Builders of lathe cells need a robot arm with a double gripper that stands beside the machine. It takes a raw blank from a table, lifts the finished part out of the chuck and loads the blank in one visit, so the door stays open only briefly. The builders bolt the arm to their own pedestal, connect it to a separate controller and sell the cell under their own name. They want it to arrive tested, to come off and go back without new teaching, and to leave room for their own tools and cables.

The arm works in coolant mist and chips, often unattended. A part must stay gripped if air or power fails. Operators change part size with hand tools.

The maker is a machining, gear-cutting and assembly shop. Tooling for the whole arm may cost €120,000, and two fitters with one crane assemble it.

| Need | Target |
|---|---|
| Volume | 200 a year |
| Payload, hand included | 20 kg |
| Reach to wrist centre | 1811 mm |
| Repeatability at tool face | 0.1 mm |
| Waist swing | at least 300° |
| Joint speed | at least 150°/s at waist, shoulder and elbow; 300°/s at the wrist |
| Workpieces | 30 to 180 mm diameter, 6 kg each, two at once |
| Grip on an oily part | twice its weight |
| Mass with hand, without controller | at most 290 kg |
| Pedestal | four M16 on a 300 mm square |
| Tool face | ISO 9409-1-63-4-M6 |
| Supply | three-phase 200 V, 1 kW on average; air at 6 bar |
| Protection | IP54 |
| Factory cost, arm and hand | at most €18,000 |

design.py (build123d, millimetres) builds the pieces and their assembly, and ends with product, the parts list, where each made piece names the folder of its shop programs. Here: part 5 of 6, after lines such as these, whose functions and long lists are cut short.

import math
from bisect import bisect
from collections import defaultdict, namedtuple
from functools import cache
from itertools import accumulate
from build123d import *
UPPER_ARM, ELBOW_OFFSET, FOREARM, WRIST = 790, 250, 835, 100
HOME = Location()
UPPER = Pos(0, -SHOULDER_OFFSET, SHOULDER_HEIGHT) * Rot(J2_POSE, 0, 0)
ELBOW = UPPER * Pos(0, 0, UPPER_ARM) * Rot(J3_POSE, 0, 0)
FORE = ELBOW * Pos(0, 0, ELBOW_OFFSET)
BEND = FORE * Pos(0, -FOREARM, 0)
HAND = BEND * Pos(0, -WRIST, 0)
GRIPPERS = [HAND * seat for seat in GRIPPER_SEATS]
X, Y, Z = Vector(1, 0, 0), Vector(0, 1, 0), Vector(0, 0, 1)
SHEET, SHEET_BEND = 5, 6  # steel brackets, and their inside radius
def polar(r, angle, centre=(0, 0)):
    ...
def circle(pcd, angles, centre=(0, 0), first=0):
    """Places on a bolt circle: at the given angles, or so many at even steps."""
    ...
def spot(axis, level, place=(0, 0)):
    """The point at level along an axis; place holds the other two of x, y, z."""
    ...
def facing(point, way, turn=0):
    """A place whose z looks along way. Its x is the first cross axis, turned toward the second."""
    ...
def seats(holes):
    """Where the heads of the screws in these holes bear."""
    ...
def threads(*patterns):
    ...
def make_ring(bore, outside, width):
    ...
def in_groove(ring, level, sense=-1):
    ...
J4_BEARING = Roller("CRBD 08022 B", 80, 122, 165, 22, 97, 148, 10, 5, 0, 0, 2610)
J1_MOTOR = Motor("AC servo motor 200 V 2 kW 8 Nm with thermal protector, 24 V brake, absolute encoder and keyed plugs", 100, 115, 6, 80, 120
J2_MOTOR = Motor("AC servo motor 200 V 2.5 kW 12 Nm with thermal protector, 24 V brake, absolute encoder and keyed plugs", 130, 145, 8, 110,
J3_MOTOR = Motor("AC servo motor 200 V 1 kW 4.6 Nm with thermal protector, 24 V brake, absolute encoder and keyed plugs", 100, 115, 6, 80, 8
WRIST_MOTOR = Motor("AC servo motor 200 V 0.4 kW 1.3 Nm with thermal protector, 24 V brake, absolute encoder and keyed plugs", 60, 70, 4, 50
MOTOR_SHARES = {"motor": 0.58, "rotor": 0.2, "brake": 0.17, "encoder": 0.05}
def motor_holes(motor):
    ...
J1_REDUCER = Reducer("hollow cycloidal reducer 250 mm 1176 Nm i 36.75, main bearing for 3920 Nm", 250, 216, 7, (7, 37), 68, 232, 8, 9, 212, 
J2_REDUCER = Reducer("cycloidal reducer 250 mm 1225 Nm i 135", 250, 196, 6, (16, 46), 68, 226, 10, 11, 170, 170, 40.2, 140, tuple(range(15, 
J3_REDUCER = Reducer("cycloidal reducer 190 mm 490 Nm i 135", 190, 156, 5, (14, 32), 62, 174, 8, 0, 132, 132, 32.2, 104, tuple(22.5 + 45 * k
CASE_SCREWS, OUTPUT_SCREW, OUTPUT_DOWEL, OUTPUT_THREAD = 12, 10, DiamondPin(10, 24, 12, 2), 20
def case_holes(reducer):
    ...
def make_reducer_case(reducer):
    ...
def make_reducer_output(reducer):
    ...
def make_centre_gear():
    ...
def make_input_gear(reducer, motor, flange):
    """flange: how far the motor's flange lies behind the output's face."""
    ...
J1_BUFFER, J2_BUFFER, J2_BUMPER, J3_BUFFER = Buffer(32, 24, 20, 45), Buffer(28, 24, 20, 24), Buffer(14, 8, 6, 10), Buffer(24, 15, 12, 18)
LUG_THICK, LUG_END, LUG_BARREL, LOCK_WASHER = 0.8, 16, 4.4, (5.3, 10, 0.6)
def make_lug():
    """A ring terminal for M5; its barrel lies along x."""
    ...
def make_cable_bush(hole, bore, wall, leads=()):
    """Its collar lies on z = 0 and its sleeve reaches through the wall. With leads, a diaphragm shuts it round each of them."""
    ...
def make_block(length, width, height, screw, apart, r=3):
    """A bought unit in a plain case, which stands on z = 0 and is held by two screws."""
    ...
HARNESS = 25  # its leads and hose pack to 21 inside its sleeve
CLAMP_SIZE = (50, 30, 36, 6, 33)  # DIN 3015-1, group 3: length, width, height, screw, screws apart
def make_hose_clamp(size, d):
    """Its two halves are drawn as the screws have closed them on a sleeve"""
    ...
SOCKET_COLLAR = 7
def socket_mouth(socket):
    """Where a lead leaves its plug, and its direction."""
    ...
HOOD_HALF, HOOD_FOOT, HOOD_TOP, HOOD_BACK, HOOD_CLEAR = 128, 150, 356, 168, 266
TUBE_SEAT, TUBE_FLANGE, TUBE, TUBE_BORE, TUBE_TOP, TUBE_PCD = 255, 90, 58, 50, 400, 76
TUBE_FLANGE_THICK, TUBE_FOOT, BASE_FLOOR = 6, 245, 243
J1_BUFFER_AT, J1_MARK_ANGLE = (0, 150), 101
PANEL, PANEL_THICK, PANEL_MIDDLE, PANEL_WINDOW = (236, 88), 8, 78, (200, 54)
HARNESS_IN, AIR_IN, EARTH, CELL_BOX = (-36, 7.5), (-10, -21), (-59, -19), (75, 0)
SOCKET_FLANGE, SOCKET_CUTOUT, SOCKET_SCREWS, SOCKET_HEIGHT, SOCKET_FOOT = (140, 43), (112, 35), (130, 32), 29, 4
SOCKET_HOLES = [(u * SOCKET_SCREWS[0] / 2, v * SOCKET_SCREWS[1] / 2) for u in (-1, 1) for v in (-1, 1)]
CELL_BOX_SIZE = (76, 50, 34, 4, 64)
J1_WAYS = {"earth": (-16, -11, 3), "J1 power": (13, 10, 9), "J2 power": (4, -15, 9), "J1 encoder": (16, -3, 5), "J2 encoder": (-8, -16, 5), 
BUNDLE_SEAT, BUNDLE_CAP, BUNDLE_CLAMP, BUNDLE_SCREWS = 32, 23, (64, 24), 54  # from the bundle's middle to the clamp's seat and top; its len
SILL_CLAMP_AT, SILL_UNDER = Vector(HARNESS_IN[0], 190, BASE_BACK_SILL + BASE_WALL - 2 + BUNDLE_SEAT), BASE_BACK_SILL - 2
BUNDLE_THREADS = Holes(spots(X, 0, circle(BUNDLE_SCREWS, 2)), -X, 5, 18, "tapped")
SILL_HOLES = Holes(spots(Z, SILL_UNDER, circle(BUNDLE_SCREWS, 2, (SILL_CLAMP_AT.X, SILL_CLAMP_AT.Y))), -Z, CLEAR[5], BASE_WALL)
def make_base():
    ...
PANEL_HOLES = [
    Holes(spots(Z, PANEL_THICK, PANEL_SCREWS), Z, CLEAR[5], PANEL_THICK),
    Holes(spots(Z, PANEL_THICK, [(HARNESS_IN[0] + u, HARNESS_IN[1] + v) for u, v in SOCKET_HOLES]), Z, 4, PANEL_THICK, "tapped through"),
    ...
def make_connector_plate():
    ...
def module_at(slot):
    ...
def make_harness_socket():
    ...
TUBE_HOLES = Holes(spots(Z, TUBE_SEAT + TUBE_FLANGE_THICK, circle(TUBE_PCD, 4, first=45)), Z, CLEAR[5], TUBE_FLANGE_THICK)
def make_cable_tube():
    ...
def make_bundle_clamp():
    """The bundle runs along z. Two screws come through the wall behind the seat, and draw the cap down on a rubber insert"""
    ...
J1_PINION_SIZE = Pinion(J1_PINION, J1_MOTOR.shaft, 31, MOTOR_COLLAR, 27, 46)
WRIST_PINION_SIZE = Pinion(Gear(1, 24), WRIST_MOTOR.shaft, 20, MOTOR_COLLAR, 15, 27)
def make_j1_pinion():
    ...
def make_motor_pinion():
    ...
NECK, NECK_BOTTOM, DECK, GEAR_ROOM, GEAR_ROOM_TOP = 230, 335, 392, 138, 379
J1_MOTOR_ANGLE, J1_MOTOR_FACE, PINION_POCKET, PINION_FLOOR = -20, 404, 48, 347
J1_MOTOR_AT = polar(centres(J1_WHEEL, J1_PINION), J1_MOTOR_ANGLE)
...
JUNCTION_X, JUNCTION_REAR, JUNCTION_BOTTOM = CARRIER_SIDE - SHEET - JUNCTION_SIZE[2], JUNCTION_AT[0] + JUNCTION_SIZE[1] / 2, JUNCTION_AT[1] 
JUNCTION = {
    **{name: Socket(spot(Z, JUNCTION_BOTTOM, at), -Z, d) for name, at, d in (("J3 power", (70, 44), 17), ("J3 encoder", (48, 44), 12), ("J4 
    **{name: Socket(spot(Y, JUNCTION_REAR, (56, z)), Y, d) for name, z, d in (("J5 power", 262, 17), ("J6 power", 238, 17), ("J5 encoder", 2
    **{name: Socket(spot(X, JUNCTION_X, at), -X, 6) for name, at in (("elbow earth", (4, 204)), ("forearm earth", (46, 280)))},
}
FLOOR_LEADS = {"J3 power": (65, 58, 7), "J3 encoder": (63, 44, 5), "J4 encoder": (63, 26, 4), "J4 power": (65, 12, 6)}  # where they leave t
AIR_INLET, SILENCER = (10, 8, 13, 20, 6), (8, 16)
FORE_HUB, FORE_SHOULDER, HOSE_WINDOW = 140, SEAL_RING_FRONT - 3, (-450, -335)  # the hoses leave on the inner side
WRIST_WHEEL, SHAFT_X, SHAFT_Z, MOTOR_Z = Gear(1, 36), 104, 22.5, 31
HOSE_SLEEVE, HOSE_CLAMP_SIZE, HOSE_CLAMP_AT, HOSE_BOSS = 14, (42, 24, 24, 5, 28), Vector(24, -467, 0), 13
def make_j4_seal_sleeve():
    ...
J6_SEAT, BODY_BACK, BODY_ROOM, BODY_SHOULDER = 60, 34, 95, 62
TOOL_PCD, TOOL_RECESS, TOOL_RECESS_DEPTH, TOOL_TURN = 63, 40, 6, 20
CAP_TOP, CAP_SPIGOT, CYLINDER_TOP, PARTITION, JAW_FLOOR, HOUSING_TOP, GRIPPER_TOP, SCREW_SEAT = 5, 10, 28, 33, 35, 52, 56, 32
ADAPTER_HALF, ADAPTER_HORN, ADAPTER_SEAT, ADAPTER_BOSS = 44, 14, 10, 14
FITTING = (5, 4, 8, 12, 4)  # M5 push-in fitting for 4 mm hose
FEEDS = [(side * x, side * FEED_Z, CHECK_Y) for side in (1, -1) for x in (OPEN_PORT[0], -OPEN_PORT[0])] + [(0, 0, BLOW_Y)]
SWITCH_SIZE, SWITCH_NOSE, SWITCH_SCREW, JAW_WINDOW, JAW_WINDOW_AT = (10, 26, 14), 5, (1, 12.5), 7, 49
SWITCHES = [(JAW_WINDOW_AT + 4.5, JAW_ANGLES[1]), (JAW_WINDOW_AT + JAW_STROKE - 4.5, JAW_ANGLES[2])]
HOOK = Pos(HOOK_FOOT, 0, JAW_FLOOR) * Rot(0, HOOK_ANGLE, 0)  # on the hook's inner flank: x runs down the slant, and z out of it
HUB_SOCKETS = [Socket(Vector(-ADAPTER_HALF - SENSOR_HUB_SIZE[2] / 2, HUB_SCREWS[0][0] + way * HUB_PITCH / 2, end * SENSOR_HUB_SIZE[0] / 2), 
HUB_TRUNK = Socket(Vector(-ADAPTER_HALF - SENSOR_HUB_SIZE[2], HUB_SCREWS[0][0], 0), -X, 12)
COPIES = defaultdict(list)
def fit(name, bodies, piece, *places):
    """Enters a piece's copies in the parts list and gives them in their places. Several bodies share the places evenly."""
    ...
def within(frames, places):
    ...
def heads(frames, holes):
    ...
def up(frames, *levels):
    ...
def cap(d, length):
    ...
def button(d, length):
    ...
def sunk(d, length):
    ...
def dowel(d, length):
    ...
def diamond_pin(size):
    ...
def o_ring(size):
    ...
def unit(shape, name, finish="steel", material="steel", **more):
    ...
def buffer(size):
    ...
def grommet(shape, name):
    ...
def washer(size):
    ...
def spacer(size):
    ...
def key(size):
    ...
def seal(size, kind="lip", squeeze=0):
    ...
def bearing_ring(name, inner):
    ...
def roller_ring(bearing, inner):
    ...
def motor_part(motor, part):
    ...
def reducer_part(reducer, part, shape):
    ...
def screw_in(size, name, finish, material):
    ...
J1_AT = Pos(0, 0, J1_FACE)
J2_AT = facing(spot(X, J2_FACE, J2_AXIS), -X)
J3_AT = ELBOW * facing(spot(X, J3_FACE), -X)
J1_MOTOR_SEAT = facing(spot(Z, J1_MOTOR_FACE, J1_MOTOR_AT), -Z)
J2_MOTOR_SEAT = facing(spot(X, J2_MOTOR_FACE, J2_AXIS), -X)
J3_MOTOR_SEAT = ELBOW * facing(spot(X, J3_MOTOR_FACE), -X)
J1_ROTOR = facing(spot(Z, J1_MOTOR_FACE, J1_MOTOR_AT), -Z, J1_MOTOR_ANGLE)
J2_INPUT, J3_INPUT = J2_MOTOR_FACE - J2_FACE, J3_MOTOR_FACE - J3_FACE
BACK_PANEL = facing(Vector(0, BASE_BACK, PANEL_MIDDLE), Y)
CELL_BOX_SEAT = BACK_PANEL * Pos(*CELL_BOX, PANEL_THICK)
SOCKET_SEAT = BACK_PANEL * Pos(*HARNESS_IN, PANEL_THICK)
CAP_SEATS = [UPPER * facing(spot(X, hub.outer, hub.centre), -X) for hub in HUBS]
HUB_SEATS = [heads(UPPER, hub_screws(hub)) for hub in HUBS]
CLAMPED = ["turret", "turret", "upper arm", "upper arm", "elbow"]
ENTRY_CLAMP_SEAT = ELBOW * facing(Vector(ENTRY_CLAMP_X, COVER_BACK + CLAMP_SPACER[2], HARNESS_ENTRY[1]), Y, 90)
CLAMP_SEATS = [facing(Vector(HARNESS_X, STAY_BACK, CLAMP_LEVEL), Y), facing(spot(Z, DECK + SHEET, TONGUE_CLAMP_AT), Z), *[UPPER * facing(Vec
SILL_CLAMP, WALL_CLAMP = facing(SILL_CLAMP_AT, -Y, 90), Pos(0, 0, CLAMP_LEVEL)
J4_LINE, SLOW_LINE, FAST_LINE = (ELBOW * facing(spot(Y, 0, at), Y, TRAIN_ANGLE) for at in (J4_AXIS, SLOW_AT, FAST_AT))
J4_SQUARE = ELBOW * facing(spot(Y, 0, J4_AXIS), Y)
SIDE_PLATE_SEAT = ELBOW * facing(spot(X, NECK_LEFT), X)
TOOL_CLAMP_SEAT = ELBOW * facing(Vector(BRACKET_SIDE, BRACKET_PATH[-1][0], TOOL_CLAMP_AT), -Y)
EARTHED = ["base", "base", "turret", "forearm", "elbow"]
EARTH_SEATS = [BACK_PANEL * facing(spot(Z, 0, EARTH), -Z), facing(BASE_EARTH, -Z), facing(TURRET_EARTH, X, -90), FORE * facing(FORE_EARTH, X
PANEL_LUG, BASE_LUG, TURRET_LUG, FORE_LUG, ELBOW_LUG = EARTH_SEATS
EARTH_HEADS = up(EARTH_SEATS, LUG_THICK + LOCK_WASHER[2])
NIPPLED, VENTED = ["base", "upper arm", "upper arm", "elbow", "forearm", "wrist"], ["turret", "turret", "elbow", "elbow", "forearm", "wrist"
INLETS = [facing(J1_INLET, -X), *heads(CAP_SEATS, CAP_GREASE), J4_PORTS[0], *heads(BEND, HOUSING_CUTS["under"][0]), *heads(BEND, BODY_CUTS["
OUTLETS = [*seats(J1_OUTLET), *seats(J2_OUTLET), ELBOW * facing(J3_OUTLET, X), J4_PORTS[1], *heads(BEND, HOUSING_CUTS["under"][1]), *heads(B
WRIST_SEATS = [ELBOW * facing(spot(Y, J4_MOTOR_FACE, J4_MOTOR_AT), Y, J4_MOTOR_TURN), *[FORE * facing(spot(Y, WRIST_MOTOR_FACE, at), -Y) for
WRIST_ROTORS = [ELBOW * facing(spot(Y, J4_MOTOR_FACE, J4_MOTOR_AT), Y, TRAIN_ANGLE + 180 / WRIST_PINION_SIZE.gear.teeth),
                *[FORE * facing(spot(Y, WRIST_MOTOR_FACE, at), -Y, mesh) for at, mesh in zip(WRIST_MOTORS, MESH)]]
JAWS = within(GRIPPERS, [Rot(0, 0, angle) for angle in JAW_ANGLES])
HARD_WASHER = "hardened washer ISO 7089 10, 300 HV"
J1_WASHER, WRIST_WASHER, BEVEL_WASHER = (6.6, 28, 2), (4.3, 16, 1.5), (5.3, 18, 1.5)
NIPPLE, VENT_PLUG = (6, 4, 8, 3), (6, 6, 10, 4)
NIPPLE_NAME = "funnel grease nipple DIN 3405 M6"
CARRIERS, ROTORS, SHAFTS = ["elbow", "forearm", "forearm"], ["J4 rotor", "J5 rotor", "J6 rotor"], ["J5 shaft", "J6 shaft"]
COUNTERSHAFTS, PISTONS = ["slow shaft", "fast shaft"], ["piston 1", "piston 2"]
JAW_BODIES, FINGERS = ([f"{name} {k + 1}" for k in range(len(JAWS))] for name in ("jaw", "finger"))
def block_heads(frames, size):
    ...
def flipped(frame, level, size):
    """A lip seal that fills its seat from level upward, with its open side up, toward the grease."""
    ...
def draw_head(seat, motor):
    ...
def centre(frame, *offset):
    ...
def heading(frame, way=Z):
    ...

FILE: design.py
# The controller stands in a cabinet of its own, with the mains switch and fuses. Its stop circuit drops the amplifiers' contactors and all six brakes.
# Every power cable has an earth core for its motor. The connector plate, the base and each link that carries a motor have their own earth wire and lug.
#   3 x 200 V, amplifiers 1 and 2, 40 A peak: the socket's two 40 A modules, J1 and J2 power cables (4 x 2.5 mm2, with earth)
#   3 x 200 V, amplifiers 3 to 6, 16 and 8 A peak: its 16 A module, harness, junction block, J3 to J6 power cables (4 x 1.5 and 0.75 mm2)
#   24 V 3 A, six brake outputs: a signal module, and a pair in each motor's power cable
#   5 V 1 A, six serial encoder inputs, backed by the 6 V cell box: the shielded signal module; J1 and J2 directly, J3 to J6 by the harness
#   24 V 1 A, hand I/O: harness, junction block, valve board; it drives five valve coils and feeds four jaw switches through the sensor hub
#   air, 6 bar: air inlet, a 6 mm hose that leaves the harness's sleeve short of the gland, valve island; two hoses to each gripper, one to the blow-off tube, and a 6 mm hose to the exhaust silencer
# Each gripper's valve has two coils and stays as it is when the 24 V fail; its check valve in the V adapter keeps the grip when the air or a hose fails.
# The leads inside the arm are thin-walled ETFE cores in a braid. The harness is one sleeve round them and that hose, which are drawn only where they leave it
def run(body, frame, *points):
    """Points of a cable's way in a link's frame; three more numbers give its direction there."""
    return [[body, centre(frame, *point[:3]), *([heading(frame, Vector(point[3:]).normalized())] if point[3:] else [])] for point in points]


def cable(d, *runs, finish="black rubber"):
    return {"d": d, "finish": finish, "through": [point for points in runs for point in points]}


def from_module(slot, v=0):
    return HARNESS_IN[0] + module_at(slot), HARNESS_IN[1] + v


def in_bundle(way, u, v, side):
    """The points of a lead that keeps its place (u, v) in a bundle, between the ends of the bundle's way. u starts along side."""
    points = []
    for before, here, after in zip(way, way[1:], way[2:]):
        along = (Vector(after) - Vector(before)).normalized()
        side = (side - along * side.dot(along)).normalized()
        points.append(tuple(Vector(here) + side * u + along.cross(side) * v))
    return points


TUBE_SLEEVE = (TUBE_BORE, TUBE_BORE - 4, 11)  # it guards the bundle from the tube's edge, and does not grip it
J1_COIL = [(0, 0, TUBE_FOOT - 12), (6, 11, 185), (30, 33, 148), (69, 40, 119), (105, 22, 91), (125, -16, 66), (121, -61, 49), (95, -102, 41), (52, -124, 40), (3, -123, 43), (-38, -97, 48), (-61, -54, 54),
           (-66, -5, 60), (-57, 56, 66), (-42, 118, 69), tuple(SILL_CLAMP_AT)]


def in_clamp(body, frame, x, y):
    return run(body, frame, *[(x, y, end * BUNDLE_CLAMP[1] / 2, 0, 0, 1) for end in (-1, 1)])


def up_the_tube(name, socket, *runs, **finish):
    """From the socket through the clamp on the sill, the coil and the J1 tube to the clamp on the turret."""
    x, y, d = J1_WAYS[name]
    coil = run("base", HOME, *in_bundle(J1_COIL, x, -y, X)[::-1], (x, y, TUBE_FOOT - 6, 0, 0, 1))
    return cable(d, run("base", BACK_PANEL, (*socket, -2, 0, 0, -1)), in_clamp("base", SILL_CLAMP, x, y), coil, in_clamp("turret", WALL_CLAMP, x, y), *runs, **finish)


STAY_HARNESS = STAY_BACK + CLAMP_SIZE[2] / 2
# 700 mm of harness bow out behind the elbow, so that it bends on 3.6 diameters with J3 folded right back.
ELBOW_LOOP = [(-241, 165, 69), (-260, 151, 165), (-236, 95, 243), (-168, 34, 283)]


def arch(middle, *angles):
    return run("turret", HOME, *[(HARNESS_X, *polar(HARNESS_BEND, angle, (middle, ARCH_FOOT)), 0, *polar(1, angle - 90)) for angle in angles])


def dip(*angles):
    middle = (HARNESS_X - HARNESS_BEND, CLAMP_LEVEL - CLAMP_SIZE[1] / 2)
    return run("turret", HOME, *[(*spot(Y, STAY_HARNESS, polar(HARNESS_BEND, angle, middle)), *spot(Y, 0, polar(1, angle - 90))) for angle in angles])


def clamped(body, seat, size, sense):
    """Through a hose clamp, along its y or against it."""
    return run(body, seat, *[(0, end * size[1] / 2, size[2] / 2, 0, sense, 0) for end in (-sense, sense)])


# What passes through J4, by its place in the bore and its diameter
J4_WAYS = {"earth": (4, 20, 3), "J5 power": (17, 5, 6), "J6 power": (17, -5, 6), "J5 encoder": (13, 15, 4), "J6 encoder": (13, -15, 4), "switches": (-12, 0, 4),
           **{f"hose {k}": (x - 4, z, FITTING[4]) for k, (x, z, _) in enumerate(FEEDS)}}
# From inside the forearm into the flange's tube, hoses and switch lead run in a cut-proof woven sleeve, five round one.
# It lies in a coil of one turn behind the wrist, which gives 190 mm: J5 takes 150 at its limit, and the hoses twist inside it for J6.
HOSE_COIL = [(12, -479, 0), (13, -504, 0), (16, -529, 8), (11, -555, 24), (-19, -584, 40), (-67, -607, 39), (-102, -631, -4), (-86, -662, -54), (-42, -683, -71), (-4, -706, -53), (8, -738, -20), (5, -764, -7), (0, -797, 0)]
SLEEVE_PLACES = [*circle(HOSE_SLEEVE - FITTING[4] - 2, len(FEEDS)), (0, 0)]


def through_j4(name):
    x, z, _ = J4_WAYS[name]
    return run("elbow", FORE, (x, CARRIER_FRONT + 14, z, 0, -1, 0), (x, COVER_BACK - 10, z, 0, -1, 0)) + run("forearm", FORE, (x, -250, z, 0, -1, 0))


def in_sleeve(u=0, v=0):
    clamp = [(HOSE_CLAMP_AT.X - HOSE_CLAMP_SIZE[2] / 2 + u, HOSE_CLAMP_AT.Y + end * HOSE_CLAMP_SIZE[1] / 2, v, 0, -1, 0) for end in (1, -1)]
    return run("forearm", FORE, (u - 4, HOSE_WINDOW[0] + 100, v, 0, -1, 0), *clamp, *in_bundle(HOSE_COIL, u, v, X)) + run("wrist", BEND, (u, BODY_BACK + 4, v, 0, -1, 0), (u, 0, v, 0, -1, 0))


def through_wrist(k, x, z):
    return in_sleeve(*SLEEVE_PLACES[k]) + run("hand", HAND, (x, 40, z, 0, -1, 0))


def switch_lead(gripper, switch):
    """From the sensor hub round the gripper's foot to one switch."""
    (r, angle), start = SWITCHES[switch], 180 * (1 - gripper)
    sweep = (angle - start + 180) % 360 - 180
    bearing = lambda step: start + math.copysign(step, sweep)
    rounds = [(*polar(48, bearing(16)), (4, 14)[switch]), *[(*polar(52, bearing(step)), 2, *polar(1, bearing(step + 90)), 0) for step in range(abs(sweep) - 14, 40, -30)[::-1]]]
    return cable(2.5, run("hand", HAND, socket_mouth(HUB_SOCKETS[2 * gripper + switch])), run("hand", GRIPPERS[gripper], *rounds, (*polar(r, angle), CYLINDER_TOP - SWITCH_SIZE[2], 0, 0, 1)))


def from_junction(name, *points):
    return run("elbow", ELBOW, socket_mouth(JUNCTION[name]), *points)


def through_floor(name, *points, finish):
    x, y, d = FLOOR_LEADS[name]
    return cable(d, from_junction(name, (x, y, BOX_Z[0] + 14, 0, 0, -1), (x, y, BOX_Z[0] - 3, 0, 0, -1), *points), finish=finish)

def through_cover(name):
    return [(J4_LEAD_HOLE[0] + J4_LEADS[name][0], y, J4_LEAD_HOLE[1], 0, -1, 0) for y in (J4_MOTOR_FACE + 10, J4_MOTOR_FACE - FACET_WALL - 2)]


def to_wrist_motor(name, *points, finish):
    """A turn in the valve box leaves slack for J4."""
    (x, z, d), start = J4_WAYS[name], JUNCTION[name].at + Y * SOCKET_COLLAR
    end = Vector(x, start.Y, ELBOW_OFFSET + z)
    bight = [(*((start + end) / 2 + Y * (end - start).length / 2), *(end - start)), (*end, 0, -1, 0)]
    return cable(d, from_junction(name, *bight), through_j4(name), run("forearm", FORE, *points), finish=finish)


POWER, SIGNAL, HOSE, EARTH_WIRE = "orange rubber", "green rubber", "blue plastic", "#9ab820 plastic"
LUG_WIRE = (LUG_END, 0, LUG_BARREL / 2, -1, 0, 0)
VALVE_X, VALVE_TOP, BOARD_X = CARRIER_SIDE - SHEET - VALVE_SIZE[2], VALVE_AT[1] + VALVE_SIZE[1] / 2, CARRIER_SIDE - SHEET - BOARD_STANDOFF - BOARD_THICK
CABLES = [
    cable(3, run("base", BACK_PANEL, (*from_module(0, -12), -2, 0, 0, -1), (-50, -7, -35), (-28, -12, -19)) + run("base", PANEL_LUG, LUG_WIRE), finish=EARTH_WIRE),
    cable(3, run("base", BACK_PANEL, (*from_module(0, 6), -2, 0, 0, -1)), run("base", HOME, (-88, 230, 60), (-96, 150, 50), (-104, 84, 22)), run("base", BASE_LUG, LUG_WIRE), finish=EARTH_WIRE),
    cable(3, from_junction("elbow earth", (18, 6, 198), (22, 8, 180), (42, -2, 176), (40, -13, 173)) + run("elbow", ELBOW_LUG, LUG_WIRE), finish=EARTH_WIRE),
    up_the_tube("earth", from_module(0, 12), run("turret", HOME, (-22, -10, 462), (-25, 6, 500)), run("turret", TURRET_LUG, LUG_WIRE), finish=EARTH_WIRE),
    cable(3, from_junction("forearm earth", (12, 44, 274), (4, 22, 269)), through_j4("earth"), run("forearm", FORE, (22, -330, 12), (44, -420, 2)), run("forearm", FORE_LUG, LUG_WIRE), finish=EARTH_WIRE),
    cable(6, run("base", BACK_PANEL, (*AIR_IN, -2, 0, 0, -1)), run("base", SILL_CLAMP, (*J1_WAYS["harness"][:2], -BUNDLE_CLAMP[1], 0, 0, 1)), finish=HOSE),
    cable(3, run("base", BACK_PANEL, (*CELL_BOX, PANEL_THICK, 0, 0, -1), (CELL_BOX[0] - 20, -6, -25), (20, -6, -25), (*from_module(5, -12), -2, 0, 0, 1))),
    up_the_tube("J1 power", from_module(1), run("turret", HOME, (15, 16, 470), (45, 25, 504, 1, 0.2, 0), (J1_MOTOR_AT[0], 29, 470, 0, 0, -1), (J1_MOTOR_AT[0], 29, 450, 0, 0, -1)), finish=POWER),
    up_the_tube("J2 power", from_module(0), run("turret", HOME, (2, -12, 480), (-2, -12, 540), (22, -45, 590), (65, -81, 610), (72, -121, 605), (59, -144, 600), (31, -150, 597, -1, 0, 0)), finish=POWER),
    up_the_tube("J1 encoder", from_module(5, 8), run("turret", HOME, (16, -4, 480), (8, -14, 545), (12, -25, 570), (28, -28, 578, 1, 0, 0)), finish=SIGNAL),
    up_the_tube("J2 encoder", from_module(5), run("turret", HOME, (-10, -20, 475), (2, -28, 525), (16, -56, 570), (40, -82, 598), (80, -100, 602), (129, -132, 607), (149, -147, 603), (158.5, -150, 584.5, 0, 0, -1)), finish=SIGNAL),
    up_the_tube("harness", from_module(3),
          arch(J1_WAYS["harness"][1] + HARNESS_BEND, 145, 90 + SLOT_SLOPE, 90), arch(STAY_HARNESS - HARNESS_BEND, 90, 60, 30), clamped("turret", CLAMP_SEATS[0], CLAMP_SIZE, 1),
          dip(-30, -60, -90), run("turret", HOME, (-134, 189, 328), (-176, 153, 345), (-200, 83, 385)),
          clamped("turret", CLAMP_SEATS[1], CLAMP_SIZE, -1), run("turret", HOME, (-185, -151, 413), (-180, -205, 443), (-177, -233, 494), (-175, -231, 559)),
          run("upper arm", UPPER, (-175, -25, 110), (-177, 35, 250), *[(x - CLAMP_SIZE[2] / 2, y, z + end * CLAMP_SIZE[1] / 2, 0, 0, 1) for x, y, z in CLAMP_AT for end in (-1, 1)], (-161, 71, 709), (-199, 129, 781)),
          run("elbow", ELBOW, *ELBOW_LOOP), clamped("elbow", ENTRY_CLAMP_SEAT, CLAMP_SIZE, 1), run("elbow", ELBOW, (JUNCTION_X, *HARNESS_ENTRY, 1, 0, 0))),
    through_floor("J3 power", (75, 63, 70), (78, 63, 50), (78, 58, 10, 0, 0, -1), finish=POWER),
    through_floor("J3 encoder", (74, 52, 81), (87, 66, 59), (104, 66, 28), (150, 62, 12), (184, 50, 1), finish=SIGNAL),
    through_floor("J4 power", (73, 5, 82), (100, -11, 77), (160, -60, 76), *through_cover("J4 power"), (180, -131, 87), (183, -142, 106), (185.5, -143, 128, 0.17, 0, 1), finish=POWER),
    through_floor("J4 encoder", (76, 20, 86), (100, -2, 73), (156, -62, 71), *through_cover("J4 encoder"), (176, -170, 100), (177, -215, 114), (178, -229, 133, 0.17, 0, 1), finish=SIGNAL),
    *[to_wrist_motor(f"{axis} power", (40, -340, 18 * side), (85, -420, 36 * side), (114, -500, 44 * side), (114, -545, 40 * side), (113, -590, MOTOR_Z * side, 0, -1, 0), finish=POWER) for axis, side in (("J5", 1), ("J6", -1))],
    *[to_wrist_motor(f"{axis} encoder", (44, -340, 27 * side), (90, -440, 28 * side), (106, -490, MOTOR_Z * side), (106, -512, MOTOR_Z * side, 0, -1, 0), finish=SIGNAL) for axis, side in (("J5", 1), ("J6", -1))],
    cable(6, run("elbow", ELBOW, (BOX_X[0] + 8, *HARNESS_ENTRY, 1, 0, 0), (-6, 36, 294, 0, 1, 0), (-14, 120, 280), (-16, 134, 205), (12, 114, 168), (VALVE_X, 110, 166, 1, 0, 0)), finish=HOSE),
    cable(6, run("elbow", ELBOW, (VALVE_X, 124, 153, -1, 0, 0), (8, 112, 142), (EXHAUST_AT[0], 60, EXHAUST_AT[1], 0, -1, 0), (EXHAUST_AT[0], CARRIER_FRONT + SHEET + AIR_INLET[3] / 4, EXHAUST_AT[1], 0, -1, 0)), finish=HOSE),
    cable(5, from_junction("hand", (43, 92, 300), (44, 110, 285), (BOARD_X - 5, 118, 276, 1, 0, 0))),
    cable(4, run("elbow", ELBOW, (BOARD_X - 5, 126, 259, -1, 0, 0), (45, 130, 240), (62, 140, VALVE_TOP, 0, 0, -1))),
    *[cable(FITTING[4], run("elbow", ELBOW, (54, 97 + 9 * k, VALVE_TOP, 0, 0, 1), (26 + x, 108 + 7 * k, 230 + z / 2), (x - 4, 70, ELBOW_OFFSET + z, 0, -1, 0)), through_j4(f"hose {k}"), through_wrist(k, x, z),
            run("hand", HAND, (x, TOOL_RECESS_DEPTH - 1 + FITTING[3] / 4, z, 0, -1, 0)), finish=HOSE) for k, (x, z, _) in enumerate(FEEDS)],
    cable(4, run("elbow", ELBOW, (BOARD_X - 5, 148, 276, -1, 0, 0), (10, 130, 270), (-12, 60, 252)), through_j4("switches"), through_wrist(-1, -7.5, 0),
          run("hand", HAND, (-7.5, 11, 0, 0, -1, 0), (-21.5, -3, 0, -1, 0, 0), (-ADAPTER_HALF, -2, 0), (-ADAPTER_HALF - 22, 6, 0, -1, 0, 0), (-ADAPTER_HALF - 36, -8, 0, 0, -1, 0), (*socket_mouth(HUB_TRUNK)[:3], 1, 0, 0))),
    cable(HOSE_SLEEVE, in_sleeve()),
    *[switch_lead(gripper, switch) for gripper in range(len(GRIPPERS)) for switch in range(len(SWITCHES))],
]


# ================================================================ joins and order of assembly
def of(name, share=0, shares=1):
    """A piece's copies, or one of so many equal shares of them."""
    size = len(COPIES[name]) // shares
    return COPIES[name][share * size:(share + 1) * size]


# Dowels, seals and bearing rings are drawn at their nominal size, without the oversize that presses them
# The grommets and cable sleeves are only pushed into their holes, and the nozzle tube's crimp is the ferrule of its fitting
# All screws and port plugs are set with locking sealant, and grease-side flanges without an O-ring with gasket compound
def joins():
    def pressed(name, *hosts):
        homes = [copy.name for host in hosts for copy in of(host)]
        return [[copy.name, homes[k * len(homes) // len(of(name))], "press"] for k, copy in enumerate(of(name))]

    return [join for name, *hosts in (
        ("Output dowel", "J1 reducer output", "J2 reducer output", "J3 reducer output"), ("Gear cover dowel", "Elbow housing"), ("Gear cover pin", "Elbow housing"), ("Wrist dowel", "Forearm"), ("Tool dowel", "Tool flange"),
        ("Gripper dowel", "V adapter"), ("Nozzle dowel", "V adapter"), ("J5 dowel", "Wrist body"), ("J4 seal sleeve", "Forearm"), ("J5 seal sleeve", "Wrist body"), ("Finger bush", "Finger"),
        ("Tube cable sleeve", "Cable tube"), ("Cable sleeve", "Valve carrier"), ("Lead grommet", "J4 motor cover"), ("Harness grommet", "Valve box"), ("Floor grommet", "Valve box"), ("Shroud grommet", "Shroud"),
        ("J1 seal", "Turret"), ("J4 seal", "Seal ring"), ("J5 seal", "Wrist housing"), ("Tube seal", "Wrist body"), ("Flange seal", "Front cap"), ("Rod seal", "Gripper body"),
        ("Ring gear", "J4 shaft"), ("Slow wheel", "Slow countershaft"), ("Fast wheel", "Fast countershaft"), ("Wrist wheel", "J5 hypoid pinion", "J6 hypoid pinion"),
        ("Tail seal", "Gear cover"), ("Tail inner ring", "J4 shaft"), ("Countershaft inner ring", "Slow countershaft", "Fast countershaft"), ("Shaft inner ring", "J5 hypoid pinion", "J6 hypoid pinion"),
        ("Bevel head inner ring", "Bevel pinion"), ("Bevel tail inner ring", "Bevel pinion"), ("J6 hypoid ring", "Bevel pinion")) for join in pressed(name, *hosts)] + [
        ["Nozzle tube-1", "Nozzle fitting-1", "crimp"], ["Box gasket-1", "Box plate-1", "glue"], ["Bevel circlip-1", "Wrist body-1", "snap"]]


def listed(items):
    return [copy for item in items for copy in (of(item) if isinstance(item, str) else item)]


def first(*items):
    return [{"put": [copy.name for copy in listed(items)]}]


def put(*items, way=Z, travel=None):
    """Steps that bring copies in along an axis of their own, one step for each direction."""
    steps = defaultdict(list)
    for copy in listed(items):
        steps[tuple(round(v, 6) + 0 for v in heading(copy.place, way))].append(copy)
    return [{"put": [copy.name for copy in copies], "from": direction, "travel": travel or math.ceil(max(copy.height for copy in copies)) + 10} for direction, copies in steps.items()]


def group(name, steps, frame, way, travel):
    return [{"group": name, "steps": steps}, {"put": ["@" + name], "from": heading(frame, way), "travel": travel}]


def motor_unit(name, share=0, shares=1):
    return first(*[of(f"{name} {part}", share, shares) for part in MOTOR_SHARES]) + put(of(f"{name} motor ring", share, shares), travel=50)


def pinned_reducer(k, gear):
    """Its pin is pressed in on the bench, with the anvil behind the output."""
    return first(f"J{k + 1} reducer case", f"J{k + 1} reducer output", gear) + put(of("Output dowel", k, 3))


def wrist_motor(k):
    return motor_unit("Wrist", k, 3) + [step for name in ("Motor pinion", "Pinion washer", "Pinion screw") for step in put(of(name, k, 3))]


def each(*names):
    return [step for name in names for step in put(name)]


def grease(*rooms):
    return put(*[of(name, k, len(INLETS)) for k in rooms for name in ("Grease nipple", "Vent plug")])


def earth(seat):
    k = EARTH_SEATS.index(seat)
    return [step for copies in (of("Earth lug"), of("Earth lock washer"), of("Earth screw") + of("Carrier earth screw")) for step in put([copies[k]])]


def waist_and_shoulder():
    panel = first("Connector plate") + each("Harness socket", "Socket screw", "Air inlet", "Cell box", "Cell box screw") + earth(PANEL_LUG)
    return [
        *first("Base"), *earth(BASE_LUG), *put(of("Bundle clamp", 0, 2), travel=60), *put("Sill clamp screw"),
        *group("cable tube", first("Cable tube") + put("Tube cable sleeve"), HOME, Z, 70), *put("Cable tube screw", travel=70), *group("panel", panel, HOME, Y, 20), *put("Connector plate screw"),
        *put("J1 case ring", travel=110), *group("J1 reducer", pinned_reducer(0, "J1 centre gear"), J1_AT, Z, 140), *each("J1 case screw"), *put("J1 output ring", travel=70),
        *group("turret", first("Turret") + put("J1 seal", way=-Z, travel=60), HOME, Z, 80), *put("J1 output screw"), *grease(0), *earth(TURRET_LUG), *each("J1 buffer", "J2 bumper"),
        *put(of("Bundle clamp", 1, 2)), *each("Wall clamp screw", "Harness stay", "Harness tongue", "Stay screw"),
        *group("J2 motor", motor_unit("J2"), HOME, X, 60), *put("J2 motor screw"),
        *group("J1 motor", motor_unit("J1") + each("J1 pinion", "J1 pinion washer", "J1 pinion screw"), HOME, Z, 70), *put("J1 motor screw"),
        *put("J2 case ring"), *group("J2 reducer", pinned_reducer(1, "J2 input gear"), J2_AT, Z, 60), *each("J2 draw screw", "J2 case screw", "J2 output ring"),
        *put("Upper arm", way=-X, travel=40), *each("J2 output washer", "J2 output screw", "Shoulder cap"), *put(of("Hub cap screw", 0, 2)), *each("Buffer", "J3 buffer", "Gauge screw"),
    ]


def elbow():
    housing = [*first("Elbow housing"), *put("J3 case ring"), *group("J3 reducer", pinned_reducer(2, "J3 input gear"), J3_AT, Z, 110), *each("J3 case screw", "J3 output ring")]
    countershaft = lambda name: first(f"{name} countershaft") + put(f"{name} wheel key", way=X) + put(f"{name} wheel", way=-Z, travel=50)
    bearing = lambda k: (of("Countershaft inner ring", k, 4), of("Countershaft outer ring", k, 4))
    # Three of the bearings are pressed on at the bench. Each wheel reaches over the other shaft's bearing, so both shafts go into the housing in mesh.
    fast = countershaft("Fast") + put(*bearing(2), way=-Z) + put(*bearing(3))
    slow = countershaft("Slow") + put(*bearing(0), way=-Z)
    shafts = group("fast shaft", fast, ELBOW, Y, 80) + group("slow shaft", slow, ELBOW, spot(Y, 0, polar(-1, TRAIN_ANGLE)), 60)
    return [
        *group("elbow", housing, HOME, X, 40), *each("J3 output washer", "J3 output screw"), *group("J3 motor", motor_unit("J3"), HOME, X, 70), *each("J3 motor screw"), *put("J3 draw screw", travel=110),
        *each("Elbow cap"), *put(of("Hub cap screw", 1, 2)), *grease(1, 2),
        *put("J4 outer ring", "J4 inner ring", way=-Z), *group("seal ring", first("Seal ring") + put("J4 seal"), ELBOW, -Y, 20), *put("J4 outer screw"),
        *group("forearm", first("Forearm") + put("J4 seal sleeve"), ELBOW, -Y, 40), *group("J4 shaft", first("J4 shaft") + put("Ring gear key", way=X), ELBOW, Y, 180), *put("J4 inner screw", travel=200), *earth(FORE_LUG),
        *group("J4 motor", wrist_motor(0), ELBOW, -Y, 45), *put(of("Wrist motor screw", 0, 3), travel=80),
        *group("countershafts", shafts, ELBOW, Y, 80), *put("Ring gear", travel=45), *put(*bearing(1)), *each("Gear cover dowel", "Gear cover pin"),
        *put("Tail inner ring", "Tail outer ring", travel=30), *put("Gear cover", way=Y, travel=30), *each("Gear cover screw", "Tail seal"), *grease(3),
    ]


def wrist():
    line = lambda k: [
        *first(f"J{5 + k} hypoid pinion"), *put(of("Shaft inner ring", 2 * k, 4), of("Shaft outer ring", 2 * k, 4), way=-Z, travel=65),
        *put(of("Shaft inner ring", 2 * k + 1, 4), of("Shaft outer ring", 2 * k + 1, 4), way=-Z, travel=45)]
    gears = [*first("J6 outer ring", "J6 inner ring"), *put("Crown shim", way=-Z), *put("Crown gear", way=-Z, travel=20), *put("Tool flange", travel=120), *put("J6 inner screw")]
    body = [
        *first("Wrist body"), *put("Tube seal"), *put("J5 seal sleeve", travel=35), *put("J5 dowel"), *put("Bevel head inner ring", "Bevel head outer ring", travel=40), *put("Bearing spacer", travel=30),
        {"put": ["Bevel pinion-1"], "path": [heading(BEND, X * -56), heading(BEND, Y * -90)]}, *put(of("Bevel shim", 0, 2), travel=25), *put("Bevel tail inner ring", "Bevel tail outer ring", travel=25), *put("Bevel circlip"),
        *group("J6 gears", gears, BEND, -Y, 110), *group("front cap", first("Front cap") + put("Flange seal"), BEND, -Y, 50), *put("J6 outer screw")]
    housing = [
        *first("Wrist housing"), *put("J5 seal"), *put("J5 outer ring", "J5 inner ring", travel=60), *put("J5 outer screw", travel=70), *group("wrist body", body, BEND, -X, 45),
        *put("J5 ring shim", travel=50), *put("J5 hypoid ring", travel=50), *put("J5 inner screw", travel=75),
        *put(of("Bevel shim", 1, 2), travel=50), *put("J6 hypoid ring", travel=50), *put("Bevel washer", travel=40), *put("Bevel screw", travel=50),
        *group("J5 shaft", line(0), BEND, Y, 180), *group("J6 shaft", line(1), BEND, Y, 180), *put("Preload shim", travel=40), *put("Bearing retainer", travel=40), *put("Retainer screw", travel=45),
        *put("Wrist wheel key", way=X, travel=5), *put(of("Wrist wheel", 0, 2), of("Wrist wheel", 1, 2)), *each("Wrist cover", "Wrist cover screw"), *grease(4, 5)]
    return [
        *[step for k in (1, 2) for step in ({"group": f"J{4 + k} motor", "steps": wrist_motor(k)}, {"put": [f"@J{4 + k} motor"], "path": [heading(FORE, Y * 34), heading(FORE, X * 90)]}, *put(of("Wrist motor screw", k, 3), travel=138))],
        *put("Wrist dowel"), *group("wrist", housing, BEND, -Y, 30), *each("Inner wrist bolt", "Outer wrist bolt")]


def gripper(k):
    part = lambda name: of(name, k, 2)
    each_part = lambda *names: [step for name in names for step in put(part(name))]
    wedge = first(part("Wedge")) + put(part("Jaw"), way=heading(HOOK, X), travel=28)
    piston = first(part("Piston")) + put(part("Piston ring"), way=-Z)
    cap = first(part("Gripper cap")) + put(part("Cap ring"))
    unit = [
        *first(part("Gripper body")), *put(part("Rod seal"), way=-Z, travel=30), *each_part("Port plug"), *group(f"wedge {k + 1}", wedge, GRIPPERS[k], Z, 40), *group(f"piston {k + 1}", piston, GRIPPERS[k], -Z, 25),
        *each_part("Piston screw"), *put(part("Port ring"), way=-Z), *group(f"cap {k + 1}", cap, GRIPPERS[k], -Z, 15), *each_part("Gripper cover", "Gripper cover screw", "Gripper nipple"), *put(part("Jaw switch"), way=-Z), *each_part("Switch screw")]
    fingers = [step for j in range(3 * k, 3 * k + 3) for step in group(FINGERS[j], first(of("Finger", j, 6)) + put(of("Finger bush", j, 6)), JAWS[j], Z, 10)]
    return [*each_part("Gripper dowel", "Seat ring"), *group(f"gripper {k + 1}", unit, GRIPPERS[k], Z, 20), *each_part("Gripper screw", "Finger arm", "Finger arm screw"), *fingers, *each_part("Clamp plate", "Clamp screw")]


def hand():
    adapter = [*first("V adapter"), *each("Air fitting", "Check valve", "Nozzle ring", "Nozzle dowel"), *put("Nozzle block", way=X, travel=10), *each("Nozzle block screw", "Nozzle fitting", "Guard screw", "Guard corner screw"),
               *put("Sensor hub", way=-X, travel=10), *put("Sensor hub screw")]
    return [*put("Tool dowel"), *group("adapter", adapter, HAND, -Y, 30), *put("Adapter screw", travel=70), *gripper(0), *gripper(1), *put("Nozzle tube", way=-Y, travel=30)]


def covers():
    carrier = [*first("Valve carrier"), *each("Cable sleeve", "Exhaust silencer", "Valve island", "Valve screw", "Board spacer", "Valve board", "Board screw")]
    box = first("Valve box") + put("Harness grommet", way=-Y, travel=60) + put("Floor grommet", way=-Y, travel=100)
    return [
        *put("Box plate", way=-Z), *put("Box gasket", way=-Z), *group("valve carrier", carrier, ELBOW, Y, 30), *earth(ELBOW_LUG), *put("Carrier screw"),
        *put("Junction block", way=-X, travel=10), *each("Junction screw", "Clamp spacer", "Harness clamp", "Harness clamp screw", "Entry clamp screw", "Hose clamp", "Hose clamp screw"),
        *put("Ear spacer"), *group("valve box", box, ELBOW, Y, 230), *each("Ear screw", "Valve box screw"),
        *each("Side plate", "Side plate screw"), *put("J3 motor cover", way=X, travel=150), *put("J3 cover screw"),
        *group("J4 motor cover", first("J4 motor cover") + put("Lead grommet", travel=45), ELBOW, -Y, 140), *put("J4 cover screw"),
        *put("Clamp bracket", way=-Z, travel=10), *each("Bracket screw", "Tool cable clamp", "Tool clamp screw"),
        *put("Forearm cover", way=X, travel=40), *put("Forearm cover screw"), *group("shroud", first("Shroud") + put("Shroud grommet", way=-X, travel=70), HOME, X, 250), *put("Shroud screw")]


def order():
    return waist_and_shoulder() + elbow() + wrist() + hand() + covers()


if __name__ == "__main__":
    assembly = Compound(children=[
        *fit("Base", "base", make_base(), HOME),  # Base
        *fit("Connector plate", "base", make_connector_plate(), BACK_PANEL),  # Connector plate
        *fit("Connector plate screw", "base", cap(5, 20), *heads(BACK_PANEL, PANEL_HOLES[0])),  # Connector plate screw
        *fit("Harness socket", "base", unit(make_harness_socket(), "modular panel connector size 24 B, coded: 8 poles 690 V 40 A, 20 poles 500 V 16 A, 50 signal poles", "#b8bcc0 paint", "aluminium", grams=380), SOCKET_SEAT),  # Harness socket
        *fit("Socket screw", "base", cap(4, 10), *within(SOCKET_SEAT, [Pos(*at, SOCKET_FOOT) for at in SOCKET_HOLES])),  # Socket screw
        *fit("Air inlet", "base", screw_in(AIR_INLET, "bulkhead push-in fitting M10 for 6 mm hose", "nickel", "brass"), *heads(BACK_PANEL, PANEL_HOLES[2])),  # Air inlet
        *fit("Earth lug", EARTHED, unit(make_lug(), "earth ring terminal lug M5, tinned", "zinc steel", "copper"), *EARTH_SEATS),  # Earth lug
        *fit("Earth lock washer", EARTHED, unit(make_ring(*LOCK_WASHER), "serrated lock washer DIN 6798 A 5.3"), *up(EARTH_SEATS, LUG_THICK)),  # Earth lock washer
        *fit("Earth screw", EARTHED[:-1], cap(5, 8), *EARTH_HEADS[:-1]),  # Earth screw
        *fit("Carrier earth screw", EARTHED[-1], cap(5, 16), EARTH_HEADS[-1]),  # Carrier earth screw
        *fit("Cell box", "base", unit(make_block(*CELL_BOX_SIZE), "encoder back-up battery box 6 V with fuse", "black plastic", "ABS", grams=220), CELL_BOX_SEAT),  # Cell box
        *fit("Cell box screw", "base", cap(4, 40), *block_heads(CELL_BOX_SEAT, CELL_BOX_SIZE)),  # Cell box screw
        *fit("Cable tube", "base", make_cable_tube(), HOME),  # Cable tube
        *fit("Cable tube screw", "base", cap(5, 16), *heads(HOME, TUBE_HOLES)),  # Cable tube screw
        *fit("Tube cable sleeve", "base", grommet(make_cable_bush(*TUBE_SLEEVE), "split lead-in bush {} x {}".format(*TUBE_SLEEVE)), facing(spot(Z, TUBE_FOOT), -Z)),  # Tube cable sleeve
        *fit("Bundle clamp", ["base", "turret"], unit(make_bundle_clamp(), "split strain-relief clamp with a rubber insert for six cables, M5", "black plastic", "PA6-GF30", threads=threads(BUNDLE_THREADS)), SILL_CLAMP, WALL_CLAMP),  # Bundle clamp
        *fit("Sill clamp screw", "base", cap(5, 55), *seats(SILL_HOLES)),  # Sill clamp screw
        *fit("Wall clamp screw", "turret", cap(5, 65), *seats(WALL_HOLES)),  # Wall clamp screw
        *fit("J1 buffer", "base", buffer(J1_BUFFER), Pos(*J1_BUFFER_AT, HOOD_TOP)),  # J1 buffer
        *fit("Buffer", "upper arm", buffer(J2_BUFFER), UPPER * facing(spot(X, ARM_BUFFER_FACE, ARM_BUFFER_AT), X)),  # Buffer
        *fit("J2 bumper", "turret", buffer(J2_BUMPER), *seats(J2_BUMPER_HOLE)),  # J2 bumper
        *fit("J3 buffer", "upper arm", buffer(J3_BUFFER), UPPER * facing(spot(X, J3_BUFFER_FACE, J3_BUFFER_AT), X)),  # J3 buffer
        *fit("J1 reducer case", "base", reducer_part(J1_REDUCER, "case", make_reducer_case(J1_REDUCER)), J1_AT),  # J1 reducer case
        *fit("J1 reducer output", "turret", reducer_part(J1_REDUCER, "output", make_reducer_output(J1_REDUCER)), J1_AT),  # J1 reducer output
        *fit("J1 centre gear", "J1 centre gear", reducer_part(J1_REDUCER, "input", make_centre_gear()), J1_AT * Rot(0, 0, J1_MOTOR_ANGLE)),  # J1 centre gear
        *fit("J1 case ring", "base", o_ring(J1_REDUCER.case_ring), J1_AT * in_groove(J1_REDUCER.case_ring, -J1_REDUCER.flange[1], 1)),  # J1 case ring
        *fit("J1 output ring", "turret", o_ring(J1_REDUCER.output_ring), J1_AT * in_groove(J1_REDUCER.output_ring, 0)),  # J1 output ring
        *fit("J1 case screw", "base", cap(8, 35), *heads(J1_AT, case_holes(J1_REDUCER))),  # J1 case screw
        *fit("J1 output screw", "turret", cap(10, 55), *heads(HOME, TURRET_CUTS["top"][-1])),  # J1 output screw
        *fit("Output dowel", ["turret", "upper arm", "upper arm"], diamond_pin(OUTPUT_DOWEL), *[at * Rot(0, 0, reducer.dowel) * Pos(reducer.output_pcd / 2, 0, -OUTPUT_DOWEL.shank) for at, reducer in ((J1_AT, J1_REDUCER), (J2_AT, J2_REDUCER), (J3_AT, J3_REDUCER))]),  # Output dowel
        *fit("Turret", "turret", make_turret(), HOME),  # Turret
        *fit("J1 seal", "turret", seal(J1_SEAL), Pos(0, 0, GEAR_ROOM_TOP)),  # J1 seal
        *fit("J1 motor", "turret", motor_part(J1_MOTOR, "motor"), J1_MOTOR_SEAT * Rot(0, 0, -90)),  # J1 motor
        *fit("J1 rotor", "J1 rotor", motor_part(J1_MOTOR, "rotor"), J1_ROTOR),  # J1 rotor
        *fit("J1 brake", "turret", motor_part(J1_MOTOR, "brake"), J1_MOTOR_SEAT),  # J1 brake
        *fit("J1 encoder", "turret", motor_part(J1_MOTOR, "encoder"), J1_MOTOR_SEAT * Rot(0, 0, 180)),  # J1 encoder
        *fit("J1 motor ring", "turret", o_ring(J1_MOTOR.o_ring), J1_MOTOR_SEAT * in_groove(J1_MOTOR.o_ring, 0)),  # J1 motor ring
        *fit("J1 motor screw", "turret", cap(6, 20), *heads(J1_MOTOR_SEAT, motor_holes(J1_MOTOR))),  # J1 motor screw
        *fit("J1 pinion", "J1 rotor", make_j1_pinion(), J1_ROTOR),  # J1 pinion
        *fit("J1 pinion washer", "J1 rotor", washer(J1_WASHER), *up(J1_ROTOR, J1_PINION_SIZE.end)),  # J1 pinion washer
        *fit("J1 pinion screw", "J1 rotor", cap(6, 20), *up(J1_ROTOR, J1_PINION_SIZE.end + J1_WASHER[2])),  # J1 pinion screw
        *fit("J2 reducer case", "turret", reducer_part(J2_REDUCER, "case", make_reducer_case(J2_REDUCER)), J2_AT),  # J2 reducer case
        *fit("J2 reducer output", "upper arm", reducer_part(J2_REDUCER, "output", make_reducer_output(J2_REDUCER)), J2_AT),  # J2 reducer output
        *fit("J2 input gear", "J2 rotor", reducer_part(J2_REDUCER, "input", make_input_gear(J2_REDUCER, J2_MOTOR, J2_INPUT)), J2_AT),  # J2 input gear
        *fit("J2 case ring", "turret", o_ring(J2_REDUCER.case_ring), J2_AT * in_groove(J2_REDUCER.case_ring, -J2_REDUCER.flange[1], 1)),  # J2 case ring

        *fit("J2 output ring", "upper arm", o_ring(J2_REDUCER.output_ring), J2_AT * in_groove(J2_REDUCER.output_ring, 0)),  # J2 output ring
        *fit("J2 case screw", "turret", cap(10, 35), *heads(J2_AT, case_holes(J2_REDUCER))),  # J2 case screw
        *fit("J2 output washer", "upper arm", unit(make_ring(*HUB_WASHER), HARD_WASHER), *HUB_SEATS[0]),  # J2 output washer
        *fit("J2 output screw", "upper arm", cap(10, 40), *up(HUB_SEATS[0], HUB_WASHER[2])),  # J2 output screw
        *fit("J2 motor", "turret", motor_part(J2_MOTOR, "motor"), J2_MOTOR_SEAT * Rot(0, 0, -90)),  # J2 motor
        *fit("J2 rotor", "J2 rotor", motor_part(J2_MOTOR, "rotor"), J2_MOTOR_SEAT),  # J2 rotor
        *fit("J2 brake", "turret", motor_part(J2_MOTOR, "brake"), J2_MOTOR_SEAT),  # J2 brake
        *fit("J2 encoder", "turret", motor_part(J2_MOTOR, "encoder"), J2_MOTOR_SEAT * Rot(0, 0, -90)),  # J2 encoder
        *fit("J2 motor ring", "turret", o_ring(J2_MOTOR.o_ring), J2_MOTOR_SEAT * in_groove(J2_MOTOR.o_ring, 0)),  # J2 motor ring
        *fit("J2 motor screw", "turret", cap(8, 25), *heads(J2_MOTOR_SEAT, motor_holes(J2_MOTOR))),  # J2 motor screw
        *fit("J2 draw screw", "J2 rotor", cap(8, 35), draw_head(J2_MOTOR_SEAT, J2_MOTOR)),  # J2 draw screw
        *fit("Shroud", "turret", make_shroud(), HOME),  # Shroud
        *fit("Shroud screw", "turret", cap(5, 12), *[seat for holes in SHROUD_HOLES for seat in seats(holes)]),  # Shroud screw
        *fit("Shroud grommet", "turret", grommet(make_shroud_grommet(), f"split slide-in grommet for {HARNESS} mm"), HOME),  # Shroud grommet
        *fit("Harness stay", "turret", make_harness_stay(), HOME),  # Harness stay
        *fit("Harness tongue", "turret", make_harness_tongue(), HOME),  # Harness tongue
        *fit("Stay screw", "turret", button(6, 16), *seats(STAY_HOLES[0]), *seats(TONGUE_HOLES[0])),  # Stay screw
        *fit("Upper arm", "upper arm", make_upper_arm(), UPPER),  # Upper arm
        *fit("Gauge screw", "upper arm", cap(5, 8), *heads(UPPER, GAUGE_HOLE)),  # Gauge screw
        *fit("Shoulder cap", "upper arm", make_shoulder_cap(), CAP_SEATS[0]),  # Shoulder cap
        *fit("Elbow cap", "upper arm", make_elbow_cap(), CAP_SEATS[1]),  # Elbow cap
        *fit("Hub cap screw", "upper arm", button(4, 12), *[head for seat, hub in zip(CAP_SEATS, HUBS) for head in heads(seat, cap_holes(hub))]),  # Hub cap screw
        *fit("Harness clamp", CLAMPED, unit(make_hose_clamp(CLAMP_SIZE, HARNESS), f"split hose clamp DIN 3015 for {HARNESS} mm", "black plastic", "PP"), *CLAMP_SEATS),  # Harness clamp
        *fit("Harness clamp screw", CLAMPED[:-1], cap(6, 45), *block_heads(CLAMP_SEATS[:-1], CLAMP_SIZE)),  # Harness clamp screw
        *fit("Clamp spacer", "elbow", spacer(CLAMP_SPACER), *heads(ELBOW, ENTRY_CLAMP_HOLES)),  # Clamp spacer
        *fit("Entry clamp screw", "elbow", cap(6, 60), *block_heads(ENTRY_CLAMP_SEAT, CLAMP_SIZE)),  # Entry clamp screw
        *fit("J3 reducer case", "elbow", reducer_part(J3_REDUCER, "case", make_reducer_case(J3_REDUCER)), J3_AT),  # J3 reducer case
        *fit("J3 reducer output", "upper arm", reducer_part(J3_REDUCER, "output", make_reducer_output(J3_REDUCER)), J3_AT),  # J3 reducer output
        *fit("J3 input gear", "J3 rotor", reducer_part(J3_REDUCER, "input", make_input_gear(J3_REDUCER, J3_MOTOR, J3_INPUT)), J3_AT),  # J3 input gear
        *fit("J3 case ring", "elbow", o_ring(J3_REDUCER.case_ring), J3_AT * in_groove(J3_REDUCER.case_ring, -J3_REDUCER.flange[1], 1)),  # J3 case ring
        *fit("J3 output ring", "upper arm", o_ring(J3_REDUCER.output_ring), J3_AT * in_groove(J3_REDUCER.output_ring, 0)),  # J3 output ring
        *fit("J3 case screw", "elbow", cap(8, 35), *heads(J3_AT, case_holes(J3_REDUCER))),  # J3 case screw
        *fit("J3 output washer", "upper arm", unit(make_ring(*HUB_WASHER), HARD_WASHER), *HUB_SEATS[1]),  # J3 output washer
        *fit("J3 output screw", "upper arm", cap(10, 40), *up(HUB_SEATS[1], HUB_WASHER[2])),  # J3 output screw
        *fit("J3 motor", "elbow", motor_part(J3_MOTOR, "motor"), J3_MOTOR_SEAT),  # J3 motor
        *fit("J3 rotor", "J3 rotor", motor_part(J3_MOTOR, "rotor"), J3_MOTOR_SEAT),  # J3 rotor
        *fit("J3 brake", "elbow", motor_part(J3_MOTOR, "brake"), J3_MOTOR_SEAT),  # J3 brake
        *fit("J3 encoder", "elbow", motor_part(J3_MOTOR, "encoder"), J3_MOTOR_SEAT),  # J3 encoder
        *fit("J3 motor ring", "elbow", o_ring(J3_MOTOR.o_ring), J3_MOTOR_SEAT * in_groove(J3_MOTOR.o_ring, 0)),  # J3 motor ring
        *fit("J3 motor screw", "elbow", cap(6, 25), *heads(J3_MOTOR_SEAT, motor_holes(J3_MOTOR))),  # J3 motor screw
        *fit("J3 draw screw", "J3 rotor", cap(6, 30), draw_head(J3_MOTOR_SEAT, J3_MOTOR)),  # J3 draw screw
        *fit("Elbow housing", "elbow", make_elbow_housing(), ELBOW),  # Elbow housing
        *fit("J3 motor cover", "elbow", make_j3_motor_cover(), ELBOW),  # J3 motor cover
        *fit("J3 cover screw", "elbow", cap(4, 10), *heads(ELBOW, J3_COVER_HOLES)),  # J3 cover screw
        *fit("Side plate", "elbow", make_side_plate(), SIDE_PLATE_SEAT),  # Side plate
        *fit("Side plate screw", "elbow", sunk(5, 20), *heads(SIDE_PLATE_SEAT, SIDE_PLATE_HOLES)),  # Side plate screw
        *fit("Clamp bracket", "elbow", make_clamp_bracket(), ELBOW),  # Clamp bracket
        *fit("Bracket screw", "elbow", cap(5, 12), *heads(ELBOW, BRACKET_HOLES[0])),  # Bracket screw
        *fit("Tool cable clamp", "elbow", unit(make_tool_clamp(), "cable clamp with knurled knob for 10 mm", "black plastic", "PA6"), TOOL_CLAMP_SEAT),  # Tool cable clamp
        *fit("Tool clamp screw", "elbow", cap(4, 25), *up(TOOL_CLAMP_SEAT, TOOL_CLAMP_GRIP)),  # Tool clamp screw
        *fit("J4 outer ring", "elbow", roller_ring(J4_BEARING, False), *up(J4_SQUARE, BEARING_FRONT)),  # J4 outer ring
        *fit("J4 inner ring", "forearm", roller_ring(J4_BEARING, True), *up(J4_SQUARE, BEARING_FRONT)),  # J4 inner ring
        *fit("Seal ring", "elbow", make_seal_ring(), J4_SQUARE),  # Seal ring
        *fit("J4 seal", "elbow", seal(J4_SEAL), flipped(J4_SQUARE, SEAL_RING_FRONT, J4_SEAL)),  # J4 seal
        *fit("J4 seal sleeve", "forearm", make_j4_seal_sleeve(), J4_SQUARE),  # J4 seal sleeve
        *fit("J4 outer screw", "elbow", cap(5, 45), *heads(J4_SQUARE, SEAL_RING_HOLES)),  # J4 outer screw
        *fit("J4 shaft", "forearm", make_j4_shaft(), J4_LINE),  # J4 shaft
        *fit("J4 inner screw", "forearm", cap(5, 45), *heads(J4_LINE, J4_SHAFT_HOLES)),  # J4 inner screw
        *fit("Ring gear key", "forearm", key(RING_KEY), *up(J4_LINE, RING_KEY[1])),  # Ring gear key
        *fit("Ring gear", "forearm", make_ring_gear(), J4_LINE),  # Ring gear
        *fit("Tail inner ring", "forearm", bearing_ring("6812", True), *up(J4_LINE, GEAR_FACE)),  # Tail inner ring
        *fit("Tail outer ring", "elbow", bearing_ring("6812", False), *up(J4_LINE, GEAR_FACE)),  # Tail outer ring
        *fit("Tail seal", "elbow", seal(TAIL_SEAL), *up(J4_SQUARE, COVER_BACK - TAIL_SEAL[2])),  # Tail seal
        *fit("Slow countershaft", "slow shaft", make_slow_countershaft(), SLOW_LINE),  # Slow countershaft
        *fit("Slow wheel key", "slow shaft", key(SLOW_KEY), *up(SLOW_LINE, SLOW_KEY[1])),  # Slow wheel key
        *fit("Slow wheel", "slow shaft", make_slow_wheel(), SLOW_LINE),  # Slow wheel
        *fit("Fast countershaft", "fast shaft", make_fast_countershaft(), FAST_LINE),  # Fast countershaft
        *fit("Fast wheel key", "fast shaft", key(FAST_KEY), *up(FAST_LINE, FAST_KEY[1])),  # Fast wheel key
        *fit("Fast wheel", "fast shaft", make_fast_wheel(), FAST_LINE),  # Fast wheel
        *fit("Countershaft inner ring", COUNTERSHAFTS, bearing_ring("6001", True), *up([SLOW_LINE, FAST_LINE], GEAR_FLOOR - COUNTER_BEARING[2], GEAR_FACE)),  # Countershaft inner ring
        *fit("Countershaft outer ring", "elbow", bearing_ring("6001", False), *up([SLOW_LINE, FAST_LINE], GEAR_FLOOR - COUNTER_BEARING[2], GEAR_FACE)),  # Countershaft outer ring
        *fit("Gear cover dowel", "elbow", dowel(GEAR_PIN.d, GEAR_PIN.length), ELBOW * facing(spot(Y, GEAR_FACE - GEAR_PIN.shank, GEAR_DOWELS[0]), Y)),  # Gear cover dowel
        *fit("Gear cover pin", "elbow", diamond_pin(GEAR_PIN), ELBOW * facing(spot(Y, GEAR_FACE - GEAR_PIN.shank, GEAR_DOWELS[1]), Y, GEAR_PIN_TURN)),  # Gear cover pin
        *fit("Gear cover", "elbow", make_gear_cover(), ELBOW),  # Gear cover
        *fit("Gear cover screw", "elbow", cap(5, 25), *heads(ELBOW, GEAR_COVER_CUTS["outer"][0])),  # Gear cover screw
        *fit("Grease nipple", NIPPLED, screw_in(NIPPLE, NIPPLE_NAME, "zinc steel", "steel"), *INLETS),  # Grease nipple
        *fit("Vent plug", VENTED, screw_in(VENT_PLUG, "hexagon screw plug M6 with sealing ring", "zinc steel", "steel"), *OUTLETS),  # Vent plug
        *fit("Wrist motor", CARRIERS, motor_part(WRIST_MOTOR, "motor"), *WRIST_SEATS),  # Wrist motor
        *fit("Wrist rotor", ROTORS, motor_part(WRIST_MOTOR, "rotor"), *WRIST_ROTORS),  # Wrist rotor
        *fit("Wrist brake", CARRIERS, motor_part(WRIST_MOTOR, "brake"), *WRIST_SEATS),  # Wrist brake
        *fit("Wrist encoder", CARRIERS, motor_part(WRIST_MOTOR, "encoder"), *WRIST_SEATS),  # Wrist encoder
        *fit("Wrist motor ring", CARRIERS, o_ring(WRIST_MOTOR.o_ring), *within(WRIST_SEATS, [in_groove(WRIST_MOTOR.o_ring, 0)])),  # Wrist motor ring
        *fit("Wrist motor screw", CARRIERS, cap(4, 18), *heads(WRIST_SEATS, motor_holes(WRIST_MOTOR))),  # Wrist motor screw
        *fit("Motor pinion", ROTORS, make_motor_pinion(), *WRIST_ROTORS),  # Motor pinion
        *fit("Pinion washer", ROTORS, washer(WRIST_WASHER), *up(WRIST_ROTORS, WRIST_PINION_SIZE.end)),  # Pinion washer
        *fit("Pinion screw", ROTORS, cap(4, 10), *up(WRIST_ROTORS, WRIST_PINION_SIZE.end + WRIST_WASHER[2])),  # Pinion screw
